We supply metallurgical laboratories and heat-treatment shops. They need a bench-top digital micro Vickers hardness tester for case depth, coatings and thin sheet on polished samples.

1. Volume is 120 machines a year, from a small instrument machine shop. Tooling may cost €10,000 in all, and the build cost should stay under €6,000 each.
2. Test forces are 10, 25, 50, 100, 200, 300, 500 and 1000 gf, each within 1%. The diamond must touch down at 0.07 mm/s or slower.
3. The operator chooses a force and starts the test; the indentation then runs by itself. With a 10 s dwell it takes under 40 s, and the mark comes back into view without searching.
4. Marks are measured at 400x, with diagonals up to 175 µm read in steps of 0.1 µm or finer.
5. Usual samples are 25 mm high and weigh up to 3 kg with their vice. Single pieces up to 180 mm high must also fit. Work must be able to reach 120 mm behind the test point.
6. Usual samples can be shifted finely by 20 mm in two directions.
7. If the operator brings test head and sample too close together, this must not damage the diamond or a lens, nor press with more than 200 N.
8. The operator sits. Anything to be looked into stands no higher than 450 mm above the bench with a usual sample in place.
9. The whole machine fits a space 600 mm wide, 600 mm deep and 650 mm high, and weighs at most 75 kg, so that two people can place it.
10. It must take our customers' vices (four M4 screws at 80 x 40 mm), their C-mount cameras up to 60 mm across, a nine-pin RS232 cable, and 90 to 240 V mains through an IEC C14 inlet.

---

Sizes are in millimetres.

**What the brief comes down to**

The largest test load is small: 1000 gf is 9.81 N. The smallest sets the difficulty, since 1% of 10 gf is 0.1 gf, and friction has to stay below that. The other loads are the moving head, taken as 140 N, and a sample on the stage, taken as 40 N.

**Getting a 180 mm piece under the diamond**

1. *The head moves and the sample stands still.* With a fixed head, one elevating screw under the stage would have to travel 155, from samples 25 high to pieces 180 high. At least 155 of screw, 34 of stage and 180 of sample then lie below the focus, which puts the focus at 369. The eye lens lies 125 above the focus, so the user would look in at 494 against a limit of 450. A moving head puts it at about 395 with a 25 mm sample.

2. *The pedestal comes off for tall work.* The head travels 100.8, its focus starting 0.3 below the bare stage. On the stage this focuses on samples up to 100 high. With the 70 high pedestal and its stage removed, work on the deck may be 204 high. Four M6 screws release the pedestal from above.

3. *A handwheel drives the lift.* A motor lift would spend money on a movement that the user judges by eye. A 1:20 worm turns a screw of 10 lead, so one turn moves the head 10/20 = 0.5. The screw's lead angle of 9° wouldn't hold the head, but the worm's 4.8° does. The price is about 202 turns from end to end, so the wheel has a crank handle.

4. *The head only rests on its nut.* If the user winds it onto a sample, the nut runs on downward, kept from turning over the first 40 by two sliding pins. The sample then carries the head's weight and never the screw's force.

**Frame and mass**

5. *The column is an aluminium H-section.* Its two uprights average 22 x 157 x 372 and its web is 12 thick, together about 3.3 million mm³. That is 9 kg in A356 and 24 kg in iron; the extra 15 kg would take the machine from 65 to 80 kg. Both size 15 rails sit on the web, and one lies against a milled shoulder.

6. *The deck is steel, 18 thick.* Its 153,600 mm² weigh about 22 kg, low down, and it ties pedestal and column together.

**Making 10 gf true**

7. *Dead weights act directly on the test axis.* On a 10:1 lever, an error of 0.1 in a 10 mm short arm already costs 1%. A load cell would have to be true to 0.1 gf in 1000. Here the rod with its diamond makes 10 gf, a 15 g shaft makes 25, and stainless discs of 25, 50, 100, 100, 200 and 500 g make the rest.

8. *A stepped cup takes away the discs that aren't wanted.* Each 45° step of the force dial raises it 2.09 through gears and a rack. Cones in the cup centre the parked discs, whose 4.8 bores then stand clear of the 3.95 shaft.

9. *The rod runs in two sapphire jewels*, lapped to 0.005 of play. It falls by its own weight, and grease would hold it back, so it stays dry.

10. *An eccentric lets the weights down at two speeds.* Its throw is 0.75 and the lever's arms are equal at 46. At 3.5°/s the diamond moves at no more than 0.75 x 3.5 x π/180 = 0.046 mm/s. Half a turn at that speed would take 51 s. The cam therefore creeps only from 80° to 130°, where diamond and weights land, and runs at 60°/s elsewhere.

**Bringing the mark back into view**

11. *One turret carries the 40x, the diamond and the 10x, 90° apart.* A preloaded crossed roller bearing guides it and a stepper turns it through 18:80 gears. A ball on a leaf spring drops into a cone at each station. The leaf gives 4.9 N/mm x 1.83 = 9 N, which at radius 42 is about 0.38 N m before friction, against a bearing drag under 0.1 N m. Three screws centre the indenter cartridge.

12. *The user measures with two lines in the eyepiece.* A measuring camera would add a camera and image software to every machine, against the cost aim, and many customers own a camera. The measuring line travels 8, which is 200 µm at 40x. Its 0.5 pitch screw and 200-count encoder give 0.5/200/40 = 0.06 µm a count. The eyepiece turns 90° for the second diagonal.

**Shifting the sample**

13. *The stage runs on crossed rollers.* Its return springs pull only 0.21 N/mm x 7.5 = 1.6 N at their slack end. Plain slides under 40 N, at a friction of 0.15, would need 6 N and stick. Two micrometers set 25 of travel on each axis.

**Making 120 a year**

- Base, column and back cover: A356 sand castings, milled and painted. Patterns suit the tooling budget where dies wouldn't. The shapes carry draft, rounded inside corners and stock on machined faces.
- Head frame, covers, saddle, carriage, optics housings, guards and the screen arm's stop: 6061 aluminium, milled or turned. Pockets have corner radii that a cutter can reach.
- Stage plates: C45 steel, milled; the top one is ground.
- Lead screw, worm shaft, cam and turret: 42CrMo4, turned or milled, nitrided, and ground at their bearing seats or, on the cam, at the rim.
- Worm wheel, lift nut and measuring nut: phosphor bronze, running against steel.
- Thin flat covers and plates: laser-cut sheet.
- Discs: 303 stainless, turned and trimmed to weight.
- Bought: rails, roller ways, bearings, jewels, diamond, objectives, lenses, motors, sensors, encoder, micrometers, display and its arm, printer, 24 V supply, connectors and cable.

**Order of assembly**

1. Bolt column and pedestal to the deck and the deck to the base, on a stand that leaves the base open below. Add handles, printer, rear panel and earth leads.
2. Fit rails, worm housing with screw and saddle, handwheel, carriage, cap and pleated covers, then the stage.
3. On the bench, build turret, cartridge, guards and optics on the tray, and lever, cup and selector on the floor plate. Join them and lower them onto the carriage.
4. Add load motor, cam, cheeks, front cover, lamp, dial, weights and top cover.
5. Fit eyepiece, screen arm with its stop, and screen, then the back cover.
6. Build supply and controller on the bottom plate. Plug in and test on a shelf under the base, then lift the plate in and add the feet.

**Check against the brief**

Verdicts 5 and 7 ask for changes that the model below doesn't have yet; all of them must be made before its release.

1. Cost and tooling: not costed. Before release, pattern quotes must be held against the €10,000, and a priced parts list with shop hours against the €6,000. Sand patterns, the hand-driven lift and the eyepiece measurement serve them.
2. Forces: all eight provided; the 1% is to be tested, above all at 10 gf. Touchdown: met by calculation, 0.046 mm/s.
3. Cycle: met by calculation. Turret 1 s, cam down 16.5 s, dwell 10 s, cam up 3 s and turret 1 s make 31.5 s. Return of the mark: to be tested.
4. Measuring: met. The 40x and an ocular of 25 focal length give 40 x 250/25 = 400x, and the lines span 200 µm in 0.06 µm steps. The result still depends on the user's eye.
5. Height: met, 204, but work on the deck has no fine stage. Reach: met at 135 for work up to 100 wide; missed for wider work, which stops at 57 to 75. As far back as 120, cheeks and carriage must end above the work, and the column, which starts at 115, must be trimmed; the head's stiffness has to be worked out again. Sample mass: the stage is laid out for 40 N; its return under load is to be tested.
6. Fine shift: met, 25 x 25.
7. Winding down: force met, 140 N at most. If the sample is then pulled out, the head can drop 40 onto a hand; a damper between column and saddle must let it sink slowly, yet faster than the wheel lowers it, or the head would creep on after the wheel stops. Room for its stroke of 100.8 is still to be found. A nose guard stands 0.1 below the parked diamond and 0.2 below the 40x, so a wide flat sample meets it first. Under either objective that guard is some 25 to the side, and a small sample would pass it and touch the lens. Each objective therefore has a guard sleeve of its own, level with the nose guard. It is 26 across, which leaves 25.5 - 13 - 7.5 = 5 beside the nose guard. Missed for a sample that fits into a guard's mouth, 8 across at the lenses and 5 at the diamond: it can still touch lens or diamond. A holder that surrounds so small a piece and meets the guard first has to be worked out.
8. Viewing height: met, about 395.
9. Space: met with the screen facing the user, about 508 x 527 x 561, or 576 high when it is tilted. The mains and RS232 plugs aren't counted; they have 73 of depth left behind the machine. With the screen swung fully back, turned and tilted at once, it is met too, at a depth of about 593. For this a stop on the column ends the arm's swing at 40°; at 45° the depth would come to about 602 and miss the limit by 2. Mass: met, 65 kg, on four handles.
10. Interfaces: met. The stage top has four M4 threads at 80 x 40. The camera port is a C-mount and sits in a well 72 across, for cameras up to 60. The rear panel has a nine-pin RS232 socket and a C14 inlet, which feeds a 90 to 240 V supply.

design.py (build123d, millimetres) builds the pieces and their assembly, and ends with product, the parts list, where each made piece names the folder of its shop programs. Its other words: bodies: what moves as one, the first standing still; joins: how the copies of a body hold; joints: a tree, each at 0 in the pose drawn; stops: copies that meet at the end of a range; couples: gears, screws, belts and cables; followers: pushed along until they touch; springs: their two ends; order: each copy with the way it comes from, and how far; show: about six seconds of the product at work; bends: pressed aside as the other moves; carries: the load of its use; yearly: how many are made in a year; spec: the ratings, loads, sizes and flows of such a product; drives: what moves each axis; tools: tool points with their payload; harnesses: wires and cables with their ends, holds and runs, cut to length. Part 1 of 8:

FILE: design.py
"""Digital micro Vickers hardness tester: dead weights of 10 to 1000 gf, motor turret, head lifted by a handwheel."""
from itertools import accumulate
from math import acos, atan, copysign, cos, degrees, pi, radians, sin, tan

from build123d import *

# The test axis is x = y = 0. A size that ends in _X, _Y or _Z is a place in the machine; ..._AT is where a piece's own origin lies.

X, Y, Z = Vector(1, 0, 0), Vector(0, 1, 0), Vector(0, 0, 1)
SIDES = (1, -1)
CUT = Mode.SUBTRACT

# ---------------------------------------------------------------- main sizes
BASE_W, BASE_L, BASE_H, BASE_CORNER, BASE_Y = 320, 490, 110, 40, 80
FOOT_H, DECK_T = 12, 18
DECK_Z = FOOT_H + BASE_H + DECK_T
COLUMN_W, COLUMN_GAP, COLUMN_L, COLUMN_H, COLUMN_Y = 202, 158, 190, 372, 115
BACK_ANGLE = 10
BACK_SLOPE = tan(radians(BACK_ANGLE))
CAP_H = 28
CAP_Z = DECK_Z + COLUMN_H
THROAT = 135
HEAD_W, CHEEK_T = 154, 12
HEAD_X, INSIDE_X = HEAD_W / 2, HEAD_W / 2 - CHEEK_T
NOSE_Y, HEAD_FRONT_Y, HEAD_REAR_Y = -110, -83, 114
TAIL_Z, CHIN_Z, CHEEK_TOP_Z, HEAD_TOP_Z = 213, 314, 420, 448
FLOOR_Z, FLOOR_T = 347, 11
UNDER_FLOOR_Z = FLOOR_Z - FLOOR_T
LIFT_DOWN, LIFT_UP = 8.8, CAP_Z + CAP_H - HEAD_TOP_Z  # the focus reaches 0.3 below the stage; the raised head is flush with the cap, 205 clear of the deck
PEDESTAL_D, PEDESTAL_H = 84, 70
STAGE_Z = DECK_Z + PEDESTAL_H
FOCUS_Z, PARFOCAL, TIP_CLEAR = 252.5, 45, 0.5
STATION_R = 18
BEAM_ANGLE, FOLD_Z = 15, 327
BEAM = Vector(0, -cos(radians(BEAM_ANGLE)), sin(radians(BEAM_ANGLE)))
PLAY = 0.05  # running fits, taken off the shaft
EDGE_R = 0.5  # breaks the corners of milled outlines that a hand meets
TIGHT = 0.02  # press fits: added to a made shaft, or taken off the seat of a bought pin or bearing (N7)
JOURNAL_TIGHT = 0.004  # added to the ground journals of ball bearings (k5); their outer rings slide in H7
BONDED = 0.03  # the play of a round seat that takes retaining compound
LEAD_IN = 0.5
UNDERCUT = 1.4  # behind threads of pitch 1
ROOT_R = 0.5  # inside corners of nitrided pieces
FLUTE_D, FLUTE_DEEP = 4, 0.25

# ---------------------------------------------------------------- features


def toward(at, way, x=None):
    """A place whose z axis points along way."""
    return Plane(origin=at, x_dir=x, z_dir=way).location


def beam(s, x=0):
    """A point of the microscope's axis, s from the prism above the objective."""
    return Vector(x, 0, FOLD_Z) + BEAM * s


def ring(radius, count, start=0):
    return [Rot(0, 0, start + k * 360 / count) * Pos(radius, 0, 0) for k in range(count)]


def radial(radius, z, count, start=0):
    """Places round the z axis that look outward."""
    return [Rot(0, 0, start + k * 360 / count) * toward((radius, 0, z), X) for k in range(count)]


def corners(a, b):
    return [(u * a, v * b) for u in SIDES for v in SIDES]


def block(xs, ys, zs, mode=Mode.ADD, r=0, along=Axis.Z):
    """A block or pocket between limits, its edges along one axis rounded."""
    low, high = (Vector(*(end(v) for v in (xs, ys, zs))) for end in (min, max))
    solid = Solid.make_box(*(high - low), Plane(low))
    add(solid.fillet(r, solid.edges().filter_by(along)) if r else solid, mode=mode)


def boss(d, at, way, length, mode=Mode.ADD):
    add(Solid.make_cylinder(d / 2, length, Plane(origin=at, z_dir=way)), mode=mode)


def bore(d, at, way, length):
    boss(d, at, way, length, CUT)


def seat(d, at, way, length, through=False):
    """A bore that something is fitted into, with a lead-in at each open end."""
    far = [(d, length - LEAD_IN), (d + 2 * LEAD_IN, length)] if through else [(d, length)]
    with Locations(toward(at, way)):
        turn([(0, 0), (d + 2 * LEAD_IN, 0), (d, LEAD_IN), *far, (0, length)], CUT)


def outline(points, plane=Plane.XY):
    """A sketch through (u, v) or (u, v, corner radius)."""
    with BuildSketch(plane) as sketch:
        Polygon(*[p[:2] for p in points], align=None)
        for u, v, r in [p for p in points if len(p) == 3]:
            fillet(sketch.vertices().sort_by_distance((u, v, 0))[0], r)
    return sketch.sketch


def profile_x(points, x0, x1, mode=Mode.ADD):
    """A (y, z) outline extruded from x0 to x1."""
    extrude(outline(points, Plane.YZ.offset(x0)), amount=x1 - x0, dir=X, mode=mode)


def turn(points, mode=Mode.ADD):
    """A closed (diameter, z) profile revolved about z."""
    add(revolve(outline([(d / 2, z) for d, z in points], Plane.XZ), Axis.Z, mode=Mode.PRIVATE), mode=mode)


def steps(start, *lands, hole=0, mode=Mode.ADD):
    """A stepped shaft or bore along z from start, each land (diameter, z of its end)."""
    points, z = [(hole, start)], start
    for d, end in lands:
        points += [(d, z), (d, end)]
        z = end
    turn(points + [(hole, z)], mode)


def lead_in(builder, *ends, size=LEAD_IN):
    """Chamfers the outer rim of a turned piece's low (0) or high (-1) end."""
    chamfer([builder.edges().filter_by(GeomType.CIRCLE).group_by(Axis.Z)[end].sort_by(SortBy.RADIUS)[-1] for end in ends], size)


def root_fillet(builder, d, z):
    """Rounds the inside corner where a turned piece's diameter d meets its shoulder at z."""
    rims = builder.edges().filter_by(GeomType.CIRCLE).filter_by_position(Axis.Z, z - 0.01, z + 0.01)
    fillet([rim for rim in rims if abs(2 * rim.radius - d) < 0.01], ROOT_R)


def hexagon(flats, z0, z1, mode=Mode.ADD):
    with BuildSketch(Plane.XY.offset(z0)) as sketch:
        RegularPolygon(flats / 2, 6, major_radius=False)
    extrude(sketch.sketch, amount=z1 - z0, mode=mode)


def helix_groove(pitch_d, width, flank, from_d, to_d, lead):
    """One right-hand turn, from z = 0, of a groove with straight flanks that has this width at the pitch diameter."""
    half = [(d / 2, width / 2 + (d - pitch_d) / 2 * tan(radians(flank))) for d in (from_d, to_d)]
    section = outline(half + [(r, -z) for r, z in reversed(half)], Plane.XZ)
    return Solid.sweep(section.face(), Wire([Edge.make_helix(lead, lead, pitch_d / 2)]), is_frenet=True)


def knurl(d, z0, z1, count):
    """Straight grip grooves round z."""
    with PolarLocations(d / 2 + 0.2, count):
        bore(1, (0, 0, z0), Z, z1 - z0)


def flutes(d, count):
    """The axes of the grip flutes round a knob."""
    return ring((d + FLUTE_D) / 2 - FLUTE_DEEP, count)


def fluted(d, count, z0, z1):
    with Locations(flutes(d, count)):
        bore(FLUTE_D, (0, 0, z0), Z, z1 - z0)


def gear(module, teeth, z=0, backlash=0.06, turned=0):
    """The outline of 20 degree involute teeth, one tooth at the angle turned."""
    pitch, pressure = module * teeth / 2, radians(20)
    base, root, tip = pitch * cos(pressure), pitch - 1.25 * module, pitch + module
    radii = [max(base, root) + (tip - max(base, root)) * f for f in (0, 0.4, 1)]

    def point(r, k, side):
        roll = acos(min(base / r, 1))
        half = (pi * module / 2 - backlash) / (2 * pitch) + tan(pressure) - pressure - tan(roll) + roll
        angle = radians(turned) + 2 * pi * k / teeth + side * half
        return Vector(r * cos(angle), r * sin(angle), z)

    edges = []
    for k in range(teeth):
        for side in SIDES:
            edges.append(Edge.make_three_point_arc(*[point(r, k, side) for r in radii]))
            if root < base:
                edges.append(Edge.make_line(point(root, k, side), point(base, k, side)))
        edges.append(Edge.make_three_point_arc(point(tip, k, -1), point(tip, k, 0), point(tip, k, 1)))
        edges.append(Edge.make_three_point_arc(point(root, k, 1), point(root, k + 0.5, 0), point(root, k + 1, -1)))
    return Face(Wire(edges))


# ---------------------------------------------------------------- standard parts
PITCH = {2: 0.4, 2.5: 0.45, 3: 0.5, 4: 0.7, 5: 0.8, 6: 1, 8: 1.25}
CLEARANCE = {2: 2.4, 2.5: 2.9, 3: 3.4, 4: 4.5, 5: 5.5, 6: 6.6, 8: 9}  # ISO 273
HEAD_D = {2: 3.8, 2.5: 4.5, 3: 5.5, 4: 7, 5: 8.5, 6: 10, 8: 13}  # ISO 4762
COUNTERBORE = {2: 4.3, 2.5: 5, 3: 6, 4: 8, 5: 9.5, 6: 11, 8: 15}
SOCKET = {2: 1.5, 2.5: 2, 3: 2.5, 4: 3, 5: 4, 6: 5, 8: 6}
CAP, BUTTON, SET, SUNK = "ISO4762", "ISO7380", "ISO4026", "ISO10642"
SCREWS = {}


def screws(name, d, length, places, kind=CAP, sink=0):
    """Lists a set of screws by the places of their bearing faces in the machine; sink is the depth of their counterbores."""
    SCREWS[name] = (kind, d, length, sink, places)


def sunk_screws(name, d, length, mouths, sink):
    """Lists a set of cap screws by the mouths of their counterbores."""
    screws(name, d, length, [mouth * Pos(0, 0, -sink) for mouth in mouths], sink=sink)


def drill(at, *names):
    """Clearance holes for sets of screws, in a piece whose origin lies at at."""
    for kind, d, length, sink, places in map(SCREWS.get, names):
        mouth = [(COUNTERBORE[d], 0), (COUNTERBORE[d], sink)] if sink else []
        if kind == SUNK:
            mouth = [(CLEARANCE[d], (CLEARANCE[d] - 2.24 * d) / 2), (2.24 * d, 0)]
        else:
            mouth.insert(0, (CLEARANCE[d], 0))
        with Locations([at.inverse() * p for p in places]):
            turn([(0, -length), (CLEARANCE[d], -length), *mouth, (0, sink)], CUT)


def tap(at, *names, past=None):
    """Tapped holes for sets of screws: thread 1.5 pitches past the tip and core hole 2 more, or thread to past beyond the tip."""
    for kind, d, length, sink, places in map(SCREWS.get, names):
        end = -length - (1.5 * PITCH[d] if past is None else past)
        with Locations([at.inverse() * p for p in places]):
            if past is None:
                steps(end - 2 * PITCH[d], (d - PITCH[d], end), (d, 0), mode=CUT)
            else:
                steps(end, (d, sink if kind == SET else 0), mode=CUT)


def make_screw(kind, d, length):
    lead = min(0.12 * d, 0.6)
    shank = [(0, -length), (d - 2 * lead, -length), (d, lead - length)]
    head, top, socket, deep = {
        CAP: ([(d, 0), (HEAD_D[d], 0), (HEAD_D[d], 0.9 * d), (0.9 * HEAD_D[d], d)], d, SOCKET[d], 0.55 * d),
        BUTTON: ([(d, 0), (1.9 * d, 0), (1.9 * d, 0.08 * d), (1.7 * d, 0.22 * d), (0.8 * d, 0.55 * d)], 0.55 * d, 0.62 * d, 0.35 * d),
        SET: ([(d, 0)], 0, d / 2, min(0.4 * length, d)),
        SUNK: ([(d, -0.62 * d), (2.24 * d, 0)], 0, 0.62 * d, 0.44 * d)}[kind]
    with BuildPart() as screw:
        turn(shank + head + [(0, top)])
        hexagon(socket, top - deep, top, CUT)
    return screw.part


def fitted(name):
    kind, d, length, sink, places = SCREWS[name]
    return copies(places, make_screw(kind, d, length))


def copies(places, piece):
    return [place * piece for place in places]


def make_tube(outer, inner, length):
    """Washers, shims, bushes and discs."""
    with BuildPart() as tube:
        steps(0, (outer, length), hole=inner)
    return tube.part


def make_lens(cell_d, rim_t, aperture, rise):
    """Flat below; above, a convex or concave face inside the rim that it is cemented by."""
    r = (cell_d - CEMENT) / 2
    with BuildPart() as lens:
        with BuildSketch(Plane.XZ):
            with BuildLine():
                Polyline((0, rim_t + rise), (0, 0), (r, 0), (r, rim_t), (aperture / 2, rim_t))
                TangentArc((0, rim_t + rise), (aperture / 2, rim_t), tangent=(1, 0))
            make_face()
        revolve(axis=Axis.Z)
    return lens.part


def make_dowel(d, length):
    with BuildPart() as dowel:  # ISO 2338
        steps(0, (d, length))
        chamfer(dowel.edges().filter_by(GeomType.CIRCLE), d / 10)
    return dowel.part


def make_nut(d, flats, height):
    with BuildPart() as nut:
        hexagon(flats, 0, height)
        bore(d, (0, 0, 0), Z, height)
    return nut.part


WASHER_M4, NUT_M4 = (9, 4.3, 0.8), (4, 7, 3.2)  # ISO 7089, ISO 4032


def make_key(width, length):
    with BuildPart() as key:  # DIN 6885 A, lying along x on z = 0
        with BuildSketch():
            SlotOverall(length, width)
        extrude(amount=width)
    return key.part


BEARINGS = {"6001": (12, 28, 8), "7001": (12, 28, 8), "6900": (10, 22, 6), "684": (4, 9, 4), "623": (3, 10, 4), "turret": (60, 76, 8)}


def make_inner_ring(number):
    inner, outer, width = BEARINGS[number]
    return make_tube(inner + 0.32 * (outer - inner), inner, width)


def make_outer_ring(number):
    inner, outer, width = BEARINGS[number]
    split = inner + 0.32 * (outer - inner) + 0.1
    with BuildPart() as race:
        steps(0, (outer, width))
        steps(0, (outer - 0.3 * (outer - inner), 0.3), (split, width - 0.3), (outer - 0.3 * (outer - inner), width), mode=CUT)
    return race.part


def make_turret_ring(side):
    inner, outer, width = BEARINGS["turret"]
    rim, race, ridge = outer if side > 0 else inner, (inner + outer) / 2 - 2 + side * 0.01, width / 4
    with BuildPart() as half:
        turn([(rim, 0), (rim, width), (race, width), (race, width / 2 + ridge), (race + 2 * ridge, width / 2), (race, width / 2 - ridge), (race, 0)])
        chamfer([edge for edge in half.edges().filter_by(GeomType.CIRCLE) if abs(2 * edge.radius - rim) < 0.01], LEAD_IN)
    return half.part


# name: outside, wire, active coils, free length, fitted length, ends
SPRINGS = {"Lever spring": (6, 0.5, 9, 19, 13, "closed"), "Sleeve spring": (14.2, 0.6, 7, 24, 18, "closed"),
           "Stage spring": (5, 0.5, 32, 25, 45, "hooks"), "Line spring": (4.5, 0.35, 11, 21, 9, "closed")}


def make_spring(name):
    outer, wire, coils, free, length, ends = SPRINGS[name]
    return make_tube(outer, outer - 2 * wire, length)


HEAD_CABLE_D, SCREEN_CABLE_D, LAMP_CABLE_D, EYE_LEAD_D, USB_LEAD_D, LEAD_GRIP = 4.8, 5.3, 3.2, 3, 3, 0.2  # rubber bushes are smaller by the grip
CLIP_REACH, CLIP_WALL, CLIP_W, CLIP_FOOT_T = 9, 1, 8, 2  # from cable to screw, for P-clips and tie mounts alike
MOUNT_L, MOUNT_H, TIE_WAY_W, TIE_WAY_H = 7, 5, 4, 1.5  # for ties 2.5 wide
GLAND_L, GLAND_SEAL, SENSOR_TAIL = 22, 6, 3
HOUSINGS = {"XH": (2.5, 4.8, 5.7, 5), "PH": (2, 3.8, 4.5, 4.5), "SH": (1, 2, 2.8, 2.5)}  # JST: pitch, length beyond the pins, width, depth in the socket


def on_face(at, normal, foot):
    """The place of a clip or tie mount on a face; its screw lies toward foot."""
    return toward(at, normal, -foot)


def clip_foot():
    block((-CLIP_REACH - CLIP_W / 2, 0), (-CLIP_W / 2, CLIP_W / 2), (0, CLIP_FOOT_T))
    bore(CLEARANCE[3], (-CLIP_REACH, 0, 0), Z, CLIP_FOOT_T)


def make_cable_clip():
    r = HEAD_CABLE_D / 2 + CLIP_WALL
    with BuildPart() as clip:  # the cable runs along y
        clip_foot()
        boss(2 * r, (0, -CLIP_W / 2, r), Y, CLIP_W)
        bore(HEAD_CABLE_D, (0, -CLIP_W / 2, r), Y, CLIP_W)
    return clip.part


def make_tie_mount():
    with BuildPart() as mount:  # the wires lie on its bridge, along y
        clip_foot()
        plate(MOUNT_L, CLIP_W, 0, MOUNT_H, 1)
        plate(MOUNT_L, TIE_WAY_W, CLIP_FOOT_T, CLIP_FOOT_T + TIE_WAY_H, mode=CUT)
    return mount.part


def jst_socket(series, poles, wall=0):
    """The socket of a bought unit: its mouth at z = 0, its pins along x; with a wall it stands proud."""
    pitch, ends, width, deep = HOUSINGS[series]
    size = ((poles - 1) * pitch + ends + 4 * PLAY, width + 4 * PLAY)
    if wall:
        plate(*[side + 2 * wall for side in size], -deep - wall, 0)
    plate(*size, -deep, 0, mode=CUT)


def make_gland():
    with BuildPart() as gland:  # M12 x 1.5, its seal closed on the screen's cable
        turn([(6, -8), (12, -8), (12, 5.5), (16.8, 5.5), (16.8, 16), (15.9, 17), (12, GLAND_L), (SCREEN_CABLE_D, GLAND_L), (SCREEN_CABLE_D, GLAND_L - GLAND_SEAL), (6, GLAND_L - GLAND_SEAL)])
        hexagon(15, 0, 3.5)
        bore(6, (0, 0, 0), Z, 3.5)
    return gland.part


def rotor_section(hub_d, disc_d, length, grow=0, mode=Mode.ADD):
    """The hollow shaft of an encoder or angle sensor, and its disc."""
    steps(0, (hub_d + grow, length / 2 - 0.5 - grow), (disc_d + grow, length / 2 + 0.5 + grow), (hub_d + grow, length), mode=mode)


def make_rotor(hub_d, disc_d, length, shaft_d, shaft_flat):
    with BuildPart() as rotor:  # the shaft's flat slides through its D bore
        rotor_section(hub_d, disc_d, length)
        with BuildSketch():
            Circle(shaft_d / 2)
            with Locations((shaft_flat + PLAY / 2, 0)):
                Rectangle(shaft_d, shaft_d, align=(Align.MIN, Align.CENTER), mode=CUT)
        extrude(amount=length, mode=CUT)
    return rotor.part


PLUNGER_L, BALL_D, BALL_OUT, PLUNGER_GAP = 9, 2.5, 0.8, 0.2


def make_plunger():
    with BuildPart() as case:  # M4, nose at z = 0, ball toward -z
        steps(0, (4, PLUNGER_L))
        bore(BALL_D + PLAY, (0, 0, 0), Z, 3)
        hexagon(2, PLUNGER_L - 2, PLUNGER_L, CUT)
    return case.part


def make_plunger_ball():
    with BuildPart() as ball:
        with Locations((0, 0, BALL_D / 2 - BALL_OUT)):
            Sphere(BALL_D / 2)
    return ball.part


def dimple():
    """The 90 degree seat of a plunger's ball, in a face at z = 0."""
    deep = BALL_OUT - PLUNGER_GAP + BALL_D / 2 * (2 ** 0.5 - 1)
    turn([(0, -deep), (2 * deep, 0), (0, 0)], CUT)


# ---------------------------------------------------------------- base, deck and electrics
BASE_AT = Pos(0, BASE_Y, FOOT_H)
DECK_AT = Pos(0, BASE_Y, DECK_Z - DECK_T)
PEDESTAL_AT = Pos(0, 0, DECK_Z)
BASE_WALL = 7
DRAFT = 1  # the walls of the sand castings lean by this
BASE_ROOF = BASE_H - BASE_WALL
FEET, FOOT_BOSS_D, FOOT_THREAD_L = corners(116, 193), 24, 28
BASE_RIB_T, BASE_RIB_L, BASE_FILLET, ROOF_FILLET, BASE_ROOM_R = 5, 36, 6, 4, 10
SIDE_BOSSES, END_BOSSES, PLATE_BOSS_D, PLATE_LEDGE, PLATE_CLEAR = corners(146, 66), corners(49, 231), 16, 2, 0.5
PLATE_BOSSES = SIDE_BOSSES + END_BOSSES
SHEET_T = 2
HANDLE_L, HANDLE_H, HANDLE_T, HANDLE_Z, HANDLE_PITCH, HANDLE_HOLE = 110, 52, 6.5, 81, 274, (88.4, 40)
HOOD_LIP, HOOD_OUT, GRIP_L, GRIP_DEEP = 6, 7, 84, 14.5
SEAT_DEEP, BARB_BACK, BARB_L = 3.5, 5.3, 4
HANDLE_STUD_X, HANDLE_STUD_Y, HANDLE_STUD_L, HANDLE_WALL = 50, 12, 10, 3.5  # four M4 studs with nuts inside
BACK_FACE_D, BACK_FACE_T, BACK_FACE_X = 32, 4, 39.5  # a side cutter faces the wall under the nuts, through the window
HANDLE_STUDS = corners(HANDLE_STUD_X, HANDLE_STUD_Y)
SIDE_SEAT_X, REAR_SEAT_Y = BASE_W / 2 - SEAT_DEEP, BASE_Y + BASE_L / 2 - SEAT_DEEP
HANDLES_AT = [toward((s * SIDE_SEAT_X, BASE_Y + e * HANDLE_PITCH / 2, HANDLE_Z), X * s, Y * s) for s in SIDES for e in SIDES]
HANDLE_WASHERS_AT = [at * toward((x, y, -HANDLE_WALL), -Z, Y) for at in HANDLES_AT for x, y in HANDLE_STUDS]
PRINTER_L, PRINTER_H, PRINTER_T, PRINTER_DEEP, PRINTER_HOLE = 100, 53, 5.5, 45, (92, 46)
PRINTER_AT = toward((-SIDE_SEAT_X, BASE_Y, 70), -X, -Y)
PRINTER_POWER_ON, PRINTER_DATA_ON = (toward((s * 8, 0, -PRINTER_DEEP), -Z, X) for s in SIDES)
REAR_PLATE_W, REAR_PLATE_H, REAR_PLATE_T, REAR_HOLE = 100, 70, 3, (80, 58)
REAR_PLATE_AT = toward((0, REAR_SEAT_Y, 58), Y, -X)
BASE_OPENINGS = [(HANDLES_AT, HANDLE_L, HANDLE_H, HANDLE_HOLE), ([PRINTER_AT], PRINTER_L, PRINTER_H, PRINTER_HOLE), ([REAR_PLATE_AT], REAR_PLATE_W, REAR_PLATE_H, REAR_HOLE)]
OPENING_R, OPENING_DEEP = 4.1, 9
REAR_FACE = REAR_PLATE_AT * Pos(0, 0, REAR_PLATE_T)
SWITCH_ON, FUSE_ON, INLET_ON, SERIAL_ON = Pos(-28, -10) * Rot(0, 0, 90), Pos(-3, -10), Pos(25, 0), Pos(-16, 17)
BOTTOM_FACE = BASE_AT * Pos(0, 0, SHEET_T)
SUPPLY_AT = BOTTOM_FACE * Pos(0, 125)
SUPPLY_POLES, TERMINAL_PITCH, TERMINALS_ON, BARRIER = ("L", "N", "PE", "GND", "+24V"), 9.5, Pos(0, 35, 16), (1.2, 12, 8)  # M3.5 screws between barriers
SUPPLY_TERMINALS_ON = {net: TERMINALS_ON * Pos((2 - k) * TERMINAL_PITCH, 0) for k, net in enumerate(SUPPLY_POLES)}
CONTROLLER_W, CONTROLLER_L, BOARD_T, STANDOFF_L, STANDOFF_D = 140, 100, 1.6, 10, 4.2
CONTROLLER_HOLES = corners(CONTROLLER_W / 2 - 5, CONTROLLER_L / 2 - 5)
CONTROLLER_PLUGS = {"supply": (-50, 42), "printer": (-63, -30.5), "serial": (63, 30), "screen": (51.25, 43), "head": (50, -43), "beeper": (-8, -43)}
CONTROLLER_AT = BASE_AT * Pos(0, 0, STANDOFF_L)
BEEPER_D, BEEPER_L, BEEPER_ON = 16, 14, Pos(CONTROLLER_PLUGS["beeper"][0], -80)
VENT_ROWS, VENTS, VENT_PITCH, VENT_L, VENT_W = [(0, -150)] + [(s * 95, 110) for s in SIDES], 10, 8, 36, 2  # none lies under a mains terminal
EARTH_ON, LUG_T, LUG_MOUTH, LOCK_WASHER_T = Pos(-5, 195), 0.8, (16, 0, 2.2), 0.5
EARTH_ROW_X, EARTH_ROW_Y, EARTH_PITCH = -39, 255, 16  # under the deck, a screw each for base, inlet, rear plate, bottom plate and supply
DECK_EARTHS_AT = [toward((EARTH_ROW_X + k * EARTH_PITCH, EARTH_ROW_Y, DECK_Z - DECK_T), -Z, Y * s) for k, s in enumerate((-1, 1, 1, 1, 1))]
BASE_EARTH_AT, REAR_EARTH = toward((-112, 180, FOOT_H + BASE_ROOF), -Z, Y), (7, 19)
REAR_EARTH_AT = REAR_PLATE_AT * toward((*REAR_EARTH, 0), -Z, -Y)
EARTHS_AT = DECK_EARTHS_AT + [BASE_EARTH_AT, BOTTOM_FACE * EARTH_ON, REAR_EARTH_AT]
LUGS_AT = [at * Pos(0, 0, LOCK_WASHER_T) for at in EARTHS_AT]  # each lies on a toothed washer, on a spot that is masked from the paint
LUG_TOP = Pos(0, 0, LUG_T + LOCK_WASHER_T)
INLET_AT, FUSE_AT, SWITCH_AT = REAR_FACE * INLET_ON, REAR_FACE * FUSE_ON, REAR_FACE * SWITCH_ON
INLET_BODY, FUSE_BODY_D, SWITCH_BODY = (19.6, 27), 10.5, (19, 12.7)
# quick-connect tabs 4.8 x 0.8: live, neutral and earth of the inlet, end and side contact of the fuse, both poles of the switch
TAB, INLET_PINS, FUSE_PINS, SWITCH_PINS = (4.8, 0.8), [(2, 7), (2, -7), (-2, 0)], [(2.5, 0), (-2.5, 0)], [(-3.5, 0), (3.5, 0)]
INLET_TABS, FUSE_TABS, SWITCH_TABS = (-17, -25), (-28, -34), (-11, -17)  # root, tip
INLET_BOOT, FUSE_BOOT, SWITCH_BOOT = (-6, -33), (-12, -44), (-8.2, -27)  # from, to; each covers the receptacles and keeps a lead that comes off
BOOT_WALL, BOOT_STRETCH, BOOT_HOLE_D = 1, 0.06, 3
COLUMN_WALL_X = 89
DOWELS, DOWEL_D, DOWEL_L, DOWEL_DEEP = [(s * COLUMN_WALL_X, COLUMN_Y + 55) for s in SIDES], 6, 20, 11
DOWEL_SLOT_L, DOWEL_SLOT_W = 8, DOWEL_D + PLAY
HEAD_CABLE_HOLE, SCREEN_CABLE_HOLE, CABLE_HOLE_D = (-63, 192), (42, 250), 20  # the plugs pass their grommets
SPIGOT_D, SPIGOT_H, PEDESTAL_BORE, PEDESTAL_BOLT_R = 40, 3, 25, 30
DECK_BOLT_X, DECK_BOLT_PITCH, COLUMN_BOLTS = 120, 150, (20, 90, 160)
BASE_TOOLING, BASE_TOOLING_D, BASE_TOOLING_SEAT, BASE_TOOLING_SINK = corners(DECK_BOLT_X, DECK_BOLT_PITCH / 2), 5, 16, 4.5  # sunk screws hold the casting while its roof is faced
ROOF_HOLE_W, ROOF_HOLE_L, ROOF_HOLE_SHIFT = 200, 385, 22.5  # for the screws and cables of the deck
SERIAL_PITCH, SERIAL_ROW, SERIAL_CUPS = 2.77, 1.42, (-9, -12)  # DE-9, female, with solder cups
SERIAL_PINS = {n: (SERIAL_PITCH * (3 - n), SERIAL_ROW) if n <= 5 else (SERIAL_PITCH * (7.5 - n), -SERIAL_ROW) for n in range(1, 10)}
INLET_SCREWS, SERIAL_SCREWS, SUPPLY_SCREWS = 40, 25, 55  # apart

screws("Deck screw", 6, 16, [BASE_AT * toward((s * DECK_BOLT_X, k * DECK_BOLT_PITCH, BASE_ROOF), -Z) for s in SIDES for k in (-1, 0, 1)])
screws("Column screw", 8, 35, [toward((s * COLUMN_WALL_X, COLUMN_Y + y, DECK_Z - DECK_T), -Z) for s in SIDES for y in COLUMN_BOLTS])
sunk_screws("Pedestal screw", 6, 60, [Pos(0, 0, STAGE_Z) * p for p in ring(PEDESTAL_BOLT_R, 4, 45)], 19)  # undone from above for tall work
screws("Bottom screw", 4, 10, [BASE_AT * toward((x, y, 0), -Z) for x, y in PLATE_BOSSES], BUTTON)
screws("Rear plate screw", 4, 10, [REAR_FACE * Pos(x, y) for x, y in corners(REAR_PLATE_W / 2 - 5, REAR_PLATE_H / 2 - 5)], BUTTON)
screws("Inlet screw", 3, 6, [REAR_FACE * INLET_ON * Pos(0, s * INLET_SCREWS / 2, 3) for s in SIDES], BUTTON)
screws("Serial screw", 3, 5, [REAR_FACE * SERIAL_ON * Pos(s * SERIAL_SCREWS / 2, 0, 1) for s in SIDES], BUTTON)
screws("Earth screw", 4, 8, [at * LUG_TOP for at in DECK_EARTHS_AT])
screws("Base earth screw", 4, 8, [BASE_EARTH_AT * LUG_TOP])
screws("Supply screw", 3, 5, [SUPPLY_AT * toward((s * SUPPLY_SCREWS / 2, 0, -SHEET_T), -Z) for s in SIDES], BUTTON)


def base_outline(inset=0, r=None, z=0):
    """The base's plan with its four cut corners."""
    x, y, cut = BASE_W / 2 - inset, BASE_L / 2 - inset, BASE_CORNER - inset * (1 - tan(radians(22.5)))
    half = [(x - cut, -y), (x, cut - y), (x, y - cut), (x - cut, y)]
    return outline([(s * u, s * v, r) if r else (s * u, s * v) for s in SIDES for u, v in half], Plane.XY.offset(z))


def plate(w, h, z0, z1, r=0, mode=Mode.ADD):
    block((-w / 2, w / 2), (-h / 2, h / 2), (z0, z1), mode, r)


def outward(x, y):
    """A place on the base's plan whose x axis looks toward the nearest corner."""
    return toward((x, y, 0), Z, (copysign(1, x), copysign(1, y), 0))


def base_room(stock=0):
    """The hollow of the base, round the foot pillars, their ribs to the corners and the bosses of the bottom plate."""
    with BuildPart() as room:
        with BuildSketch(Plane.XY.offset(-stock)):
            add(base_outline(BASE_WALL, BASE_ROOM_R))
            with Locations([outward(x, y) for x, y in FEET]):
                Circle(FOOT_BOSS_D / 2, mode=CUT)
                Rectangle(BASE_RIB_L, BASE_RIB_T, align=(Align.MIN, Align.CENTER), mode=CUT)
            with Locations([outward(x, y) for x, y in PLATE_BOSSES]):
                Circle(PLATE_BOSS_D / 2, mode=CUT)
            offset(amount=-BASE_FILLET, kind=Kind.INTERSECTION)
            offset(amount=BASE_FILLET)
        extrude(amount=BASE_ROOF + stock, taper=DRAFT)
        fillet(room.edges().group_by(Axis.Z)[-1], ROOF_FILLET)
        with BuildSketch(Plane.XY.offset(BASE_ROOF)), Locations((0, ROOF_HOLE_SHIFT)):
            RectangleRounded(ROOF_HOLE_W, ROOF_HOLE_L, 2 * BASE_FILLET)
        extrude(amount=BASE_WALL + stock, taper=2 * DRAFT)
    return room.part


def base_casting(stock=0):
    """An upturned tub, with stock on its rim and its roof."""
    with BuildPart() as casting:
        extrude(base_outline(r=3, z=-stock), amount=BASE_H + 2 * stock, taper=DRAFT)
        add(base_room(stock), mode=CUT)
    return casting.part


def make_base():
    with BuildPart() as base:
        add(base_casting())
        with BuildSketch():  # seat of the bottom plate
            add(base_outline(BASE_WALL - PLATE_LEDGE, BASE_ROOM_R + PLATE_LEDGE))
            with Locations(FEET):
                Circle(FOOT_BOSS_D / 2 - PLATE_LEDGE, mode=CUT)
        extrude(amount=SHEET_T, mode=CUT)
        for places, w, h, hole in BASE_OPENINGS:
            with Locations([BASE_AT.inverse() * p for p in places]):
                plate(w + 1, h + 1, 0, SEAT_DEEP, OPENING_R, CUT)
                plate(*hole, -OPENING_DEEP, 0, OPENING_R, CUT)
        for place in [BASE_AT.inverse() * p for p in HANDLES_AT]:
            with BuildSketch(Plane(place).offset(-HANDLE_WALL)), GridLocations(2 * BACK_FACE_X, 0, 2, 1):
                SlotCenterToCenter(2 * HANDLE_STUD_Y, BACK_FACE_D, rotation=90)
            extrude(amount=-BACK_FACE_T, mode=CUT)
            with Locations(place), Locations(HANDLE_STUDS):
                bore(CLEARANCE[4], (0, 0, 0), -Z, HANDLE_WALL)
        with Locations(FEET):
            steps(0, (8, FOOT_THREAD_L), (6.8, FOOT_THREAD_L + 4), mode=CUT)
        with Locations(BASE_TOOLING):
            steps(BASE_ROOF, (CLEARANCE[BASE_TOOLING_D], BASE_H - BASE_TOOLING_SINK), (BASE_TOOLING_SEAT, BASE_H), mode=CUT)
        drill(BASE_AT, "Deck screw")
        tap(BASE_AT, "Bottom screw", "Rear plate screw")
        tap(BASE_AT, "Base earth screw", past=1)
    return base.part


def dowel_seats(pair, deep):
    """The right dowel locates in a reamed hole; the left stops the turn in a slot, which takes up the scatter of their distance."""
    with BuildSketch() as seats:
        with Locations(pair[0]):
            Circle(DOWEL_D / 2)
        with Locations(pair[1]):
            SlotOverall(DOWEL_SLOT_L, DOWEL_SLOT_W)
    add(extrude(seats.sketch, amount=deep, mode=Mode.PRIVATE), mode=CUT)


def make_deck():
    with BuildPart() as deck:
        extrude(base_outline(), amount=DECK_T)
        chamfer(deck.edges().group_by(Axis.Z)[-1], 1)
        drill(DECK_AT, "Column screw")
        tap(DECK_AT, "Pedestal screw", past=DECK_T)
        tap(DECK_AT, "Deck screw", "Clip screw", "Earth screw")
        with Locations((0, -BASE_Y, DECK_T)):
            seat(SPIGOT_D, (0, 0, 0), -Z, SPIGOT_H + 0.5)
            dowel_seats(DOWELS, -DOWEL_DEEP)
            for x, y in (HEAD_CABLE_HOLE, SCREEN_CABLE_HOLE):
                bore(CABLE_HOLE_D, (x, y, 0), -Z, DECK_T)
    return deck.part


def make_pedestal():
    with BuildPart() as pedestal:
        steps(-SPIGOT_H, (SPIGOT_D - PLAY, 0), (PEDESTAL_D, PEDESTAL_H), hole=PEDESTAL_BORE)
        lead_in(pedestal, 0)
        drill(PEDESTAL_AT, "Pedestal screw")
        tap(PEDESTAL_AT, "Stage screw")
    return pedestal.part


def make_deck_bush():
    with BuildPart() as bush:
        turn([(16, 1.5), (24, 1.5), (24, 0), (CABLE_HOLE_D, 0), (CABLE_HOLE_D, -DECK_T), (CABLE_HOLE_D + 1.2, -DECK_T), (CABLE_HOLE_D - 1, -DECK_T - 3), (16, -DECK_T - 3)])
    return bush.part


def make_bottom_plate():
    with BuildPart() as bottom:
        extrude(base_outline(BASE_WALL - PLATE_LEDGE + PLATE_CLEAR, BASE_ROOM_R + PLATE_LEDGE), amount=SHEET_T)
        with Locations(FEET):
            bore(FOOT_BOSS_D - 2 * (PLATE_LEDGE - PLATE_CLEAR), (0, 0, 0), Z, SHEET_T)
        with BuildSketch():
            with Locations(VENT_ROWS), GridLocations(VENT_PITCH, 0, VENTS, 1):
                SlotOverall(VENT_L, VENT_W, rotation=90)
            with Locations(BEEPER_ON):
                Circle(BEEPER_D / 2 + 0.2)
            with Locations(CONTROLLER_HOLES):
                Circle(STANDOFF_D / 2)
            with Locations(EARTH_ON):
                Circle(2)
        extrude(amount=SHEET_T, mode=CUT)
        drill(BASE_AT, "Bottom screw", "Supply screw")
        tap(BASE_AT, "Plate clip screw", past=0)
    return bottom.part


def make_rear_plate():
    with BuildPart() as rear:
        with BuildSketch():
            RectangleRounded(REAR_PLATE_W, REAR_PLATE_H, 4)
            with Locations(SWITCH_ON):
                Rectangle(19.2, 12.9, mode=CUT)
            with Locations(FUSE_ON):
                Circle(6.15, mode=CUT)
            with Locations(INLET_ON):
                RectangleRounded(20, 27.5, 2, mode=CUT)  # IEC 60320 C14
            with Locations(SERIAL_ON):
                RectangleRounded(19.5, 11, 2, mode=CUT)  # DE-9
            with Locations(REAR_EARTH):
                Circle(2, mode=CUT)
        extrude(amount=REAR_PLATE_T)
        drill(REAR_PLATE_AT, "Rear plate screw")
        tap(REAR_PLATE_AT, "Inlet screw", "Serial screw", past=0)
    return rear.part


def barbs(hole, back=BARB_BACK):
    """The catches of a snap-in fitting, behind the wall that it sits in."""
    for s in SIDES:
        edge = s * (hole[1] / 2 - 0.2)
        profile_x([(edge, -back), (edge + s * 0.8, -back), (edge, -back - BARB_L)], -hole[0] / 4, hole[0] / 4)


def make_handle():
    lip, root = (HOOD_LIP, HANDLE_T + HOOD_OUT), (HANDLE_H / 2 - 2, HANDLE_T)
    with BuildPart() as handle:
        plate(HANDLE_L, HANDLE_H, 0, HANDLE_T, 4)
        fillet(handle.edges().group_by(Axis.Z)[-1], 1.5)
        plate(HANDLE_HOLE[0] - 0.4, HANDLE_HOLE[1] - 0.4, -GRIP_DEEP - 2, 0, 4)
        with Locations(HANDLE_STUDS):
            boss(4, (0, 0, 0), -Z, HANDLE_STUD_L)
        with BuildSketch(Plane.YZ):  # the hood that the fingers lift by
            with BuildLine():
                Polyline(lip, (HOOD_LIP, HANDLE_T), root)
                RadiusArc(root, lip, -28)
            make_face()
        extrude(amount=HANDLE_L / 2 - 6, both=True)
        block((-GRIP_L / 2, GRIP_L / 2), (-15, HOOD_LIP), (-GRIP_DEEP, HANDLE_T), CUT, 2)
        block((-GRIP_L / 2, GRIP_L / 2), (0, 17), (-GRIP_DEEP, HANDLE_T + 1), CUT, 2)
    return handle.part


def make_foot():
    with BuildPart() as foot:
        steps(0, (22, 3), (8, 36))
        hexagon(13, 3, 6)
    return foot.part


def make_printer():
    with BuildPart() as printer:
        plate(PRINTER_L, PRINTER_H, 0, PRINTER_T, 4)
        plate(PRINTER_HOLE[0] - 0.4, PRINTER_HOLE[1] - 0.4, -PRINTER_DEEP, 0, 4)
        barbs(PRINTER_HOLE)
        block((-35, 33), (13, 15), (-4, PRINTER_T), CUT)  # paper slot
        with Locations((42, 18), (42, 8)):
            boss(6, (0, 0, PRINTER_T), Z, 1)
        for place, series, poles in ((PRINTER_POWER_ON, "XH", 2), (PRINTER_DATA_ON, "PH", 3)):
            with Locations(place):
                jst_socket(series, poles)
    return printer.part


def make_beeper():
    with BuildPart() as beeper:
        turn([(0, -1.5), (BEEPER_D + 3, -1.5), (BEEPER_D + 3, 0), (BEEPER_D, 0), (BEEPER_D, SHEET_T + 0.1), (BEEPER_D + 0.9, SHEET_T + 0.1), (BEEPER_D, SHEET_T + 4),
              (BEEPER_D, BEEPER_L), (0, BEEPER_L)])
        bore(3, (0, 0, -1.5), Z, 3)
    return beeper.part


def make_switch():
    with BuildPart() as switch:
        plate(*SWITCH_BODY, SWITCH_TABS[0], 0)
        with Locations(SWITCH_PINS):
            plate(*reversed(TAB), *SWITCH_TABS)
        plate(21, 15, 0, 2)
        extrude(outline([(-8, 2), (8, 2), (8, 5), (-8, 3)], Plane.XZ), amount=5, both=True)
        for s in SIDES:
            extrude(outline([(s * 9.5, -REAR_PLATE_T - 0.1), (s * 10.2, -REAR_PLATE_T - 0.1), (s * 9.5, -8)], Plane.XZ), amount=3, both=True)
    return switch.part


def make_fuse_holder():
    with BuildPart() as holder:  # for a fuse 5 x 20
        steps(FUSE_TABS[0], (FUSE_BODY_D, -10), (12, 0), (15, 3), (12, 8))
        with Locations(FUSE_PINS):
            plate(*reversed(TAB), *FUSE_TABS)
        plate(8, 1.2, 6.5, 8, mode=CUT)
    return holder.part


def make_inlet():
    with BuildPart() as inlet:  # IEC 60320 C14, screws 40 apart
        extrude(outline([(11, -15), (11, 15), (0, 27, 5), (-11, 15), (-11, -15), (0, -27, 5)]), amount=3)
        plate(*INLET_BODY, INLET_TABS[0], 0, 2)
        extrude(outline([(8, -12), (8, 12), (-3, 12), (-8, 7), (-8, -7), (-3, -12)], Plane.XY.offset(-14)), amount=17, mode=CUT)
        with Locations(INLET_PINS):
            plate(*TAB, *INLET_TABS)
        drill(REAR_FACE * INLET_ON, "Inlet screw")
    return inlet.part


def make_boot(section, ends, pins):
    """An insulating boot, stretched over a body of this section."""
    mouth, end = ends
    size = section.bounding_box().size
    grip = BOOT_STRETCH * min(size.X, size.Y) / 2
    with BuildPart() as boot:
        for grow, z, mode in ((BOOT_WALL, end, Mode.ADD), (-grip, end + BOOT_WALL, CUT)):
            with BuildSketch(Plane.XY.offset(z)):
                add(section)
                offset(amount=grow)
            extrude(amount=mouth - z, mode=mode)
        with Locations(pins):
            bore(BOOT_HOLE_D, (0, 0, end), Z, BOOT_WALL)
    return boot.part


def make_serial_socket():
    with BuildPart() as socket:  # DE-9
        plate(31, 12.5, 0, 1, 1)
        plate(19, 10.6, SERIAL_CUPS[0], 0, 2)
        extrude(outline([(-8.7, 4, 2), (-7.3, -4, 2), (7.3, -4, 2), (8.7, 4, 2)]), amount=7)
        with Locations(*SERIAL_PINS.values()):
            bore(1.1, (0, 0, 2), Z, 5)
            steps(SERIAL_CUPS[1], (1.5, SERIAL_CUPS[0]))
        drill(REAR_FACE * SERIAL_ON, "Serial screw")
    return socket.part


def make_supply():
    with BuildPart() as supply:
        plate(99, 82, 0, 30)
        block((-35, 35), (28, 41), (16, 30), CUT)  # terminal strip
        with Locations(TERMINALS_ON), GridLocations(TERMINAL_PITCH, 0, len(SUPPLY_POLES) + 1, 1):
            plate(*BARRIER[:2], 0, BARRIER[2])
        with Locations(*SUPPLY_TERMINALS_ON.values()):
            steps(0, (3.5, LUG_T), (6.5, LUG_T + 2.5))
        tap(SUPPLY_AT, "Supply screw", past=1)
    return supply.part


def make_board(w, length, holes):
    with BuildPart() as board:
        with BuildSketch():
            RectangleRounded(w, length, 2)
            with Locations(holes):
                Circle(1.6, mode=CUT)
        extrude(amount=BOARD_T)
    return board.part


def make_controller():
    return make_board(CONTROLLER_W, CONTROLLER_L, CONTROLLER_HOLES)


def make_earth_lug():
    with BuildPart() as lug:
        steps(0, (8, LUG_T), hole=4.3)
        block((3, 9), (-2, 2), (0, LUG_T))
        boss(4, LUG_MOUTH, -X, 8)
    return lug.part


# ---------------------------------------------------------------- column and lift
COLUMN_AT = Pos(0, COLUMN_Y, DECK_Z)
CAP_AT = Pos(0, COLUMN_Y, CAP_Z)
BACK_COVER_AT = Pos(0, COLUMN_Y + COLUMN_L, DECK_Z) * Rot(BACK_ANGLE, 0, 0)
BACK_FACE = BACK_COVER_AT * toward((0, 0, 0), Y, -X)
BACK_COVER_L, BACK_COVER_SOLE = (COLUMN_H + CAP_H) / cos(radians(BACK_ANGLE)), Plane.XY.rotated((-BACK_ANGLE, 0, 0))
BACK_COVER_DEEP, BACK_COVER_FOOT, BACK_COVER_WALL = 30, 17, 5  # its milled sole stands on the deck
PAD_Y, PAD_H, PAD_R, RAIL_SHOULDER, WEB_T = 223, 2, 3, 2.5, 12
RAIL_X, RAIL_Z, RAIL_L, RAIL_W, RAIL_PITCH = 50, 263, 240, 15, 60  # profile rail 15
TOOLING_HOLES = [(x, 0, z) for x in (-18, 8) for z in (25, COLUMN_H / 2, COLUMN_H - 25)]  # in the web
RAIL_HOLES, RAIL_GRIP, RAIL_PAD_W = range(RAIL_PITCH // 2, RAIL_L, RAIL_PITCH), 9.7, 26

BLOCK_W, BLOCK_L, BLOCK_TOP, BLOCK_HOLES = 34, 61, 28, corners(13, 13)  # square block 15
RAILS_AT = [toward((s * RAIL_X, PAD_Y, RAIL_Z), -Y, X) for s in SIDES]
BLOCKS_Z, BLOCK_PITCH = 341, 76
BLOCKS_AT = [toward((s * RAIL_X, PAD_Y, BLOCKS_Z - e * BLOCK_PITCH / 2), -Y, -X * e) for s in SIDES for e in SIDES]
SADDLE_T, SADDLE_W, SADDLE_Z, SADDLE_GAP, SPINE_T = 22, 136, 266, 65, 40
SADDLE_Y = PAD_Y - BLOCK_TOP - SADDLE_T
SADDLE_AT = Pos(0, SADDLE_Y, SADDLE_Z)
BUFFER_D, BUFFER_H, BUFFER_SEAT_D, BUFFER_SUNK = 8, 8, 12, 6  # after 2 of squeeze the saddle meets the cap itself
SADDLE_H = CAP_Z + BUFFER_SUNK - BUFFER_H - LIFT_UP - SADDLE_Z
WHEEL_Y, WHEEL_Z, HANDWHEEL_D, HANDWHEEL_FACE_D, HANDWHEEL_T = 207, 243, 90, 78, 25
CRANK_R, CRANK_ANGLE, CRANK_D, CRANK_L = 27, 22, 15, 23
CRANK_PIN_D, CRANK_PIN_L, CRANK_THREAD_L, CRANK_PLAY = 6, 16, 9.5, 0.2  # ISO 7379, M5
WORM_MODULE, WORM_D, WORM_L, WORM_TEETH, WORM_WHEEL_T = 1.5, 18, 22, 20, 12  # lead angle 4.8 degrees, self-locking
WORM_LEAD, WORM_FLANK, WORM_BACKLASH = pi * WORM_MODULE, 20, 0.15
WORM_JOURNAL_D, WORM_NECK_D, WORM_RUN_OUT = BEARINGS["6900"][0], 13, 4
WORM_TIP_D, WORM_ROOT_D = WORM_D + 2 * WORM_MODULE, WORM_D - 2.5 * WORM_MODULE
SCREW_Y = WHEEL_Y - (WORM_D + WORM_MODULE * WORM_TEETH) / 2
SCREW_D, SCREW_PITCH, SCREW_LEAD, SCREW_FLANK, CREST_CLEAR, SCREW_BACKLASH = 22, 5, 10, 15, 0.25, 0.15  # ISO 2904 Tr22x10 (P5)
SCREW_PITCH_D, SCREW_ROOT_D, SCREW_NECK_D, JOURNAL_D = SCREW_D - SCREW_PITCH / 2, SCREW_D - SCREW_PITCH - 2 * CREST_CLEAR, 16, 12
WORM_AT = toward((0, WHEEL_Y, WHEEL_Z), X, -Y)
HANDWHEEL_X = COLUMN_W / 2 + 2
HANDWHEEL_AT = WORM_AT * Pos(0, 0, HANDWHEEL_X)
CRANK_ON = Rot(0, 0, CRANK_ANGLE) * Pos(CRANK_R, 0, HANDWHEEL_T)
SHAFT_END_X, KEYWAY_R = HANDWHEEL_X + 17, 8
COUPLING_X, COUPLING_D, COUPLING_L, COUPLING_HUB_L, SHAFT_FLAT = 52, 25, 28, 11.5, 4.5  # it takes up the offset between worm housing and bush
COUPLING_AT, COUPLING_GAP = WORM_AT * Pos(0, 0, COUPLING_X), COUPLING_L - 2 * COUPLING_HUB_L
WORM_END_X, SHAFT_START_X = COUPLING_X - COUPLING_GAP / 2, COUPLING_X + COUPLING_GAP / 2
WHEEL_KEY_ON = toward((5 - 1.8, 0, HANDWHEEL_X + 7.5), X, Z)
SCREW_AT = Pos(0, SCREW_Y, WHEEL_Z)  # lead screw, worm wheel and housing
SCREW_KEY_ON, SCREW_KEY_L, JOURNAL_RELIEF, LOCKNUT_THREAD_END = toward((JOURNAL_D / 2 - 2.5, 0, 9), X, Z), 22, 1, -3
LOCKNUT_H = 6
SCREW_FOOT = -WORM_WHEEL_T / 2 - LOCKNUT_H - 2
HUB_KEYWAY_W, HUB_KEYWAY_R = 4 + PLAY, JOURNAL_D / 2 + 1.8  # DIN 6885, D10
HOUSING_W, HOUSING_FRONT, HOUSING_LOW, HOUSING_TOP, THRUST_SEAT = 60, -22, -30, 42, 26  # about the worm wheel's centre
HOUSING_PAD_Z = WHEEL_Z + (HOUSING_LOW + HOUSING_TOP) / 2 - DECK_Z  # above the column's foot
THRUST_COVER_T, WORM_COVER_T = 8, 3
STOP_PAD_X, STOP_PAD_L, STOP_PAD_H = (18, 26), 12, 3.7  # the nut lands on two solid pads, just before the nose guard would meet the bare stage
THRUST_COVER_AT = SCREW_AT * Pos(0, 0, HOUSING_TOP)
GREASE_COVER_AT = SCREW_AT * Pos(0, 0, HOUSING_LOW - SHEET_T)
WORM_COVERS_AT = [toward((s * HOUSING_W / 2, WHEEL_Y, WHEEL_Z), X * s, Z) for s in SIDES]
NUT_D, NUT_L, NUT_FLANGE_D, NUT_FLANGE_T = 32, 40, 54, 10
NUT_SINK = 3  # both mouths are countersunk past the thread's root, so that its ends leave no feather edge
NUT_Z = WHEEL_Z + HOUSING_TOP + THRUST_COVER_T + STOP_PAD_H + LIFT_DOWN
NUT_AT = Pos(0, SCREW_Y, NUT_Z)
NUT_PINS, NUT_PIN_D, NUT_PIN_L, NUT_PIN_WAY_D = [(s * 16.5, -13) for s in SIDES], 5, 50, 5.2
THREAD_FROM, THREAD_TO = HOUSING_TOP + 16, CAP_Z - WHEEL_Z - 6
NUT_PHASE = (WHEEL_Z + THREAD_FROM + SCREW_PITCH / 2 - NUT_Z) % SCREW_PITCH
BUFFERS_AT = [toward((s * RAIL_X, SCREW_Y, CAP_Z + BUFFER_SUNK), -Z) for s in SIDES]
BUSH_D, BUSH_L, BUSH_FLANGE_D, BUSH_FLANGE_T = 22, 26, 28, 1.8
SHAFT_CLIP = (8, 16, 1)  # DIN 6799: groove, outside, thickness
SHAFT_CLIP_X = COLUMN_W / 2 - BUSH_L - SHAFT_CLIP[2] - PLAY
PLEAT_W, PLEAT_DEEP, PLEAT_T, UPPER_PLEAT_Y, LOWER_FOLDS, UPPER_FOLDS = 154, 16, 0.6, COLUMN_Y + 2, 8, 10
CARRIAGE_Y, CARRIAGE_T, CARRIAGE_H = 75, 24, UNDER_FLOOR_Z - TAIL_Z
CARRIAGE_RIB_X, CARRIAGE_FLANGE_T, CARRIAGE_BACK_Y = 40, 10, THROAT + PLEAT_DEEP + 4
BAY_W, BAY_Z, BAY_R = 100, 275, 12  # between the cheeks the work reaches back to the full throat
CARRIAGE_AT = Pos(0, CARRIAGE_Y, TAIL_Z)
CABLE_WAY, CABLE_WAY_D = (28, 106.5), 14  # through carriage and floor plate; it passes the head cable's plug
# five nipples on the saddle's back feed the nut and, by galleries, the top port of each block; with the back cover off the grease gun reaches them
# through the web, the lower pair with the head 26 higher
BLOCK_PORT, BLOCK_PORT_D, GALLERY_Y, GALLERY_D, NIPPLE_X, NUT_NIPPLE_Z, NIPPLE_THREAD_L, GREASE_WAY_D = (0, -25), 3, SADDLE_Y + 15, 5, 21, 372, 8, 20
BLOCK_PORTS_AT = [at * Pos(*BLOCK_PORT, BLOCK_TOP) for at in BLOCKS_AT]
GALLERIES = [(copysign(1, at.position.X), at.position.Z) for at in BLOCK_PORTS_AT]
GALLERIES_AT = [toward((s * SADDLE_W / 2, GALLERY_Y, z), X * s) for s, z in GALLERIES]
NIPPLES_AT = [toward((s * NIPPLE_X, SCREW_Y + SPINE_T / 2, z), Y) for s, z in [(0, NUT_NIPPLE_Z)] + GALLERIES]
COLUMN_GLAND_AT, GLAND_WAY_D, GLAND_WAY_L = toward((COLUMN_W / 2, 249, 388), X), 10.5, 26
CAP_BOLTS, BACK_COVER_BOLTS, CARRIAGE_BOLTS_Z, CARRIAGE_GRIP = (20, 100), (88, 312), (290, 308), 47
CAP_DOWELS = [(s * COLUMN_WALL_X, COLUMN_Y + sum(CAP_BOLTS) / 2) for s in SIDES]
HOUSING_BOLT_X, HOUSING_BOLTS, HOUSING_GRIP = 23.5, (-23.5, 26), 39
THRUST_COVER_HOLES, GREASE_COVER_HOLES, WORM_COVER_BOLT_R = corners(14, 15), corners(16, 17), 16
(_, SCREW_BEARING_D, SCREW_BEARING_W), (_, WORM_BEARING_D, WORM_BEARING_W), SCREW_WAY_D = BEARINGS["7001"], BEARINGS["6900"], 24
WORM_FLOAT = 0.2  # of the worm with both its bearings, between the covers
WORM_SHOULDER = (HOUSING_W - WORM_FLOAT) / 2 - WORM_BEARING_W

sunk_screws("Cap screw", 6, 30, [Pos(s * COLUMN_WALL_X, COLUMN_Y + y, CAP_Z + CAP_H) for s in SIDES for y in CAP_BOLTS], 9)
screws("Back cover screw", 4, 16, [BACK_FACE * Pos(s * COLUMN_WALL_X, along, 4) for s in SIDES for along in BACK_COVER_BOLTS], sink=16)
screws("Rail screw", 4, 20, [rail * Pos(0, y, RAIL_GRIP) for rail in RAILS_AT for y in RAIL_HOLES])
sunk_screws("Saddle screw", 4, 20, [at * Pos(x, y, BLOCK_TOP + SADDLE_T) for at in BLOCKS_AT for x, y in BLOCK_HOLES], 6.5)
screws("Housing screw", 5, 50, [SCREW_AT * toward((s * HOUSING_BOLT_X, PAD_Y - SCREW_Y - HOUSING_GRIP, z), -Y) for s in SIDES for z in HOUSING_BOLTS], sink=24)
screws("Thrust cover screw", 3, 16, [THRUST_COVER_AT * Pos(x, y, THRUST_COVER_T) for x, y in THRUST_COVER_HOLES])
screws("Grease cover screw", 3, 8, [GREASE_COVER_AT * toward((x, y, 0), -Z) for x, y in GREASE_COVER_HOLES], BUTTON)
screws("Worm cover screw", 3, 8, [at * Pos(s * WORM_COVER_BOLT_R, 0, WORM_COVER_T) for at in WORM_COVERS_AT for s in SIDES])
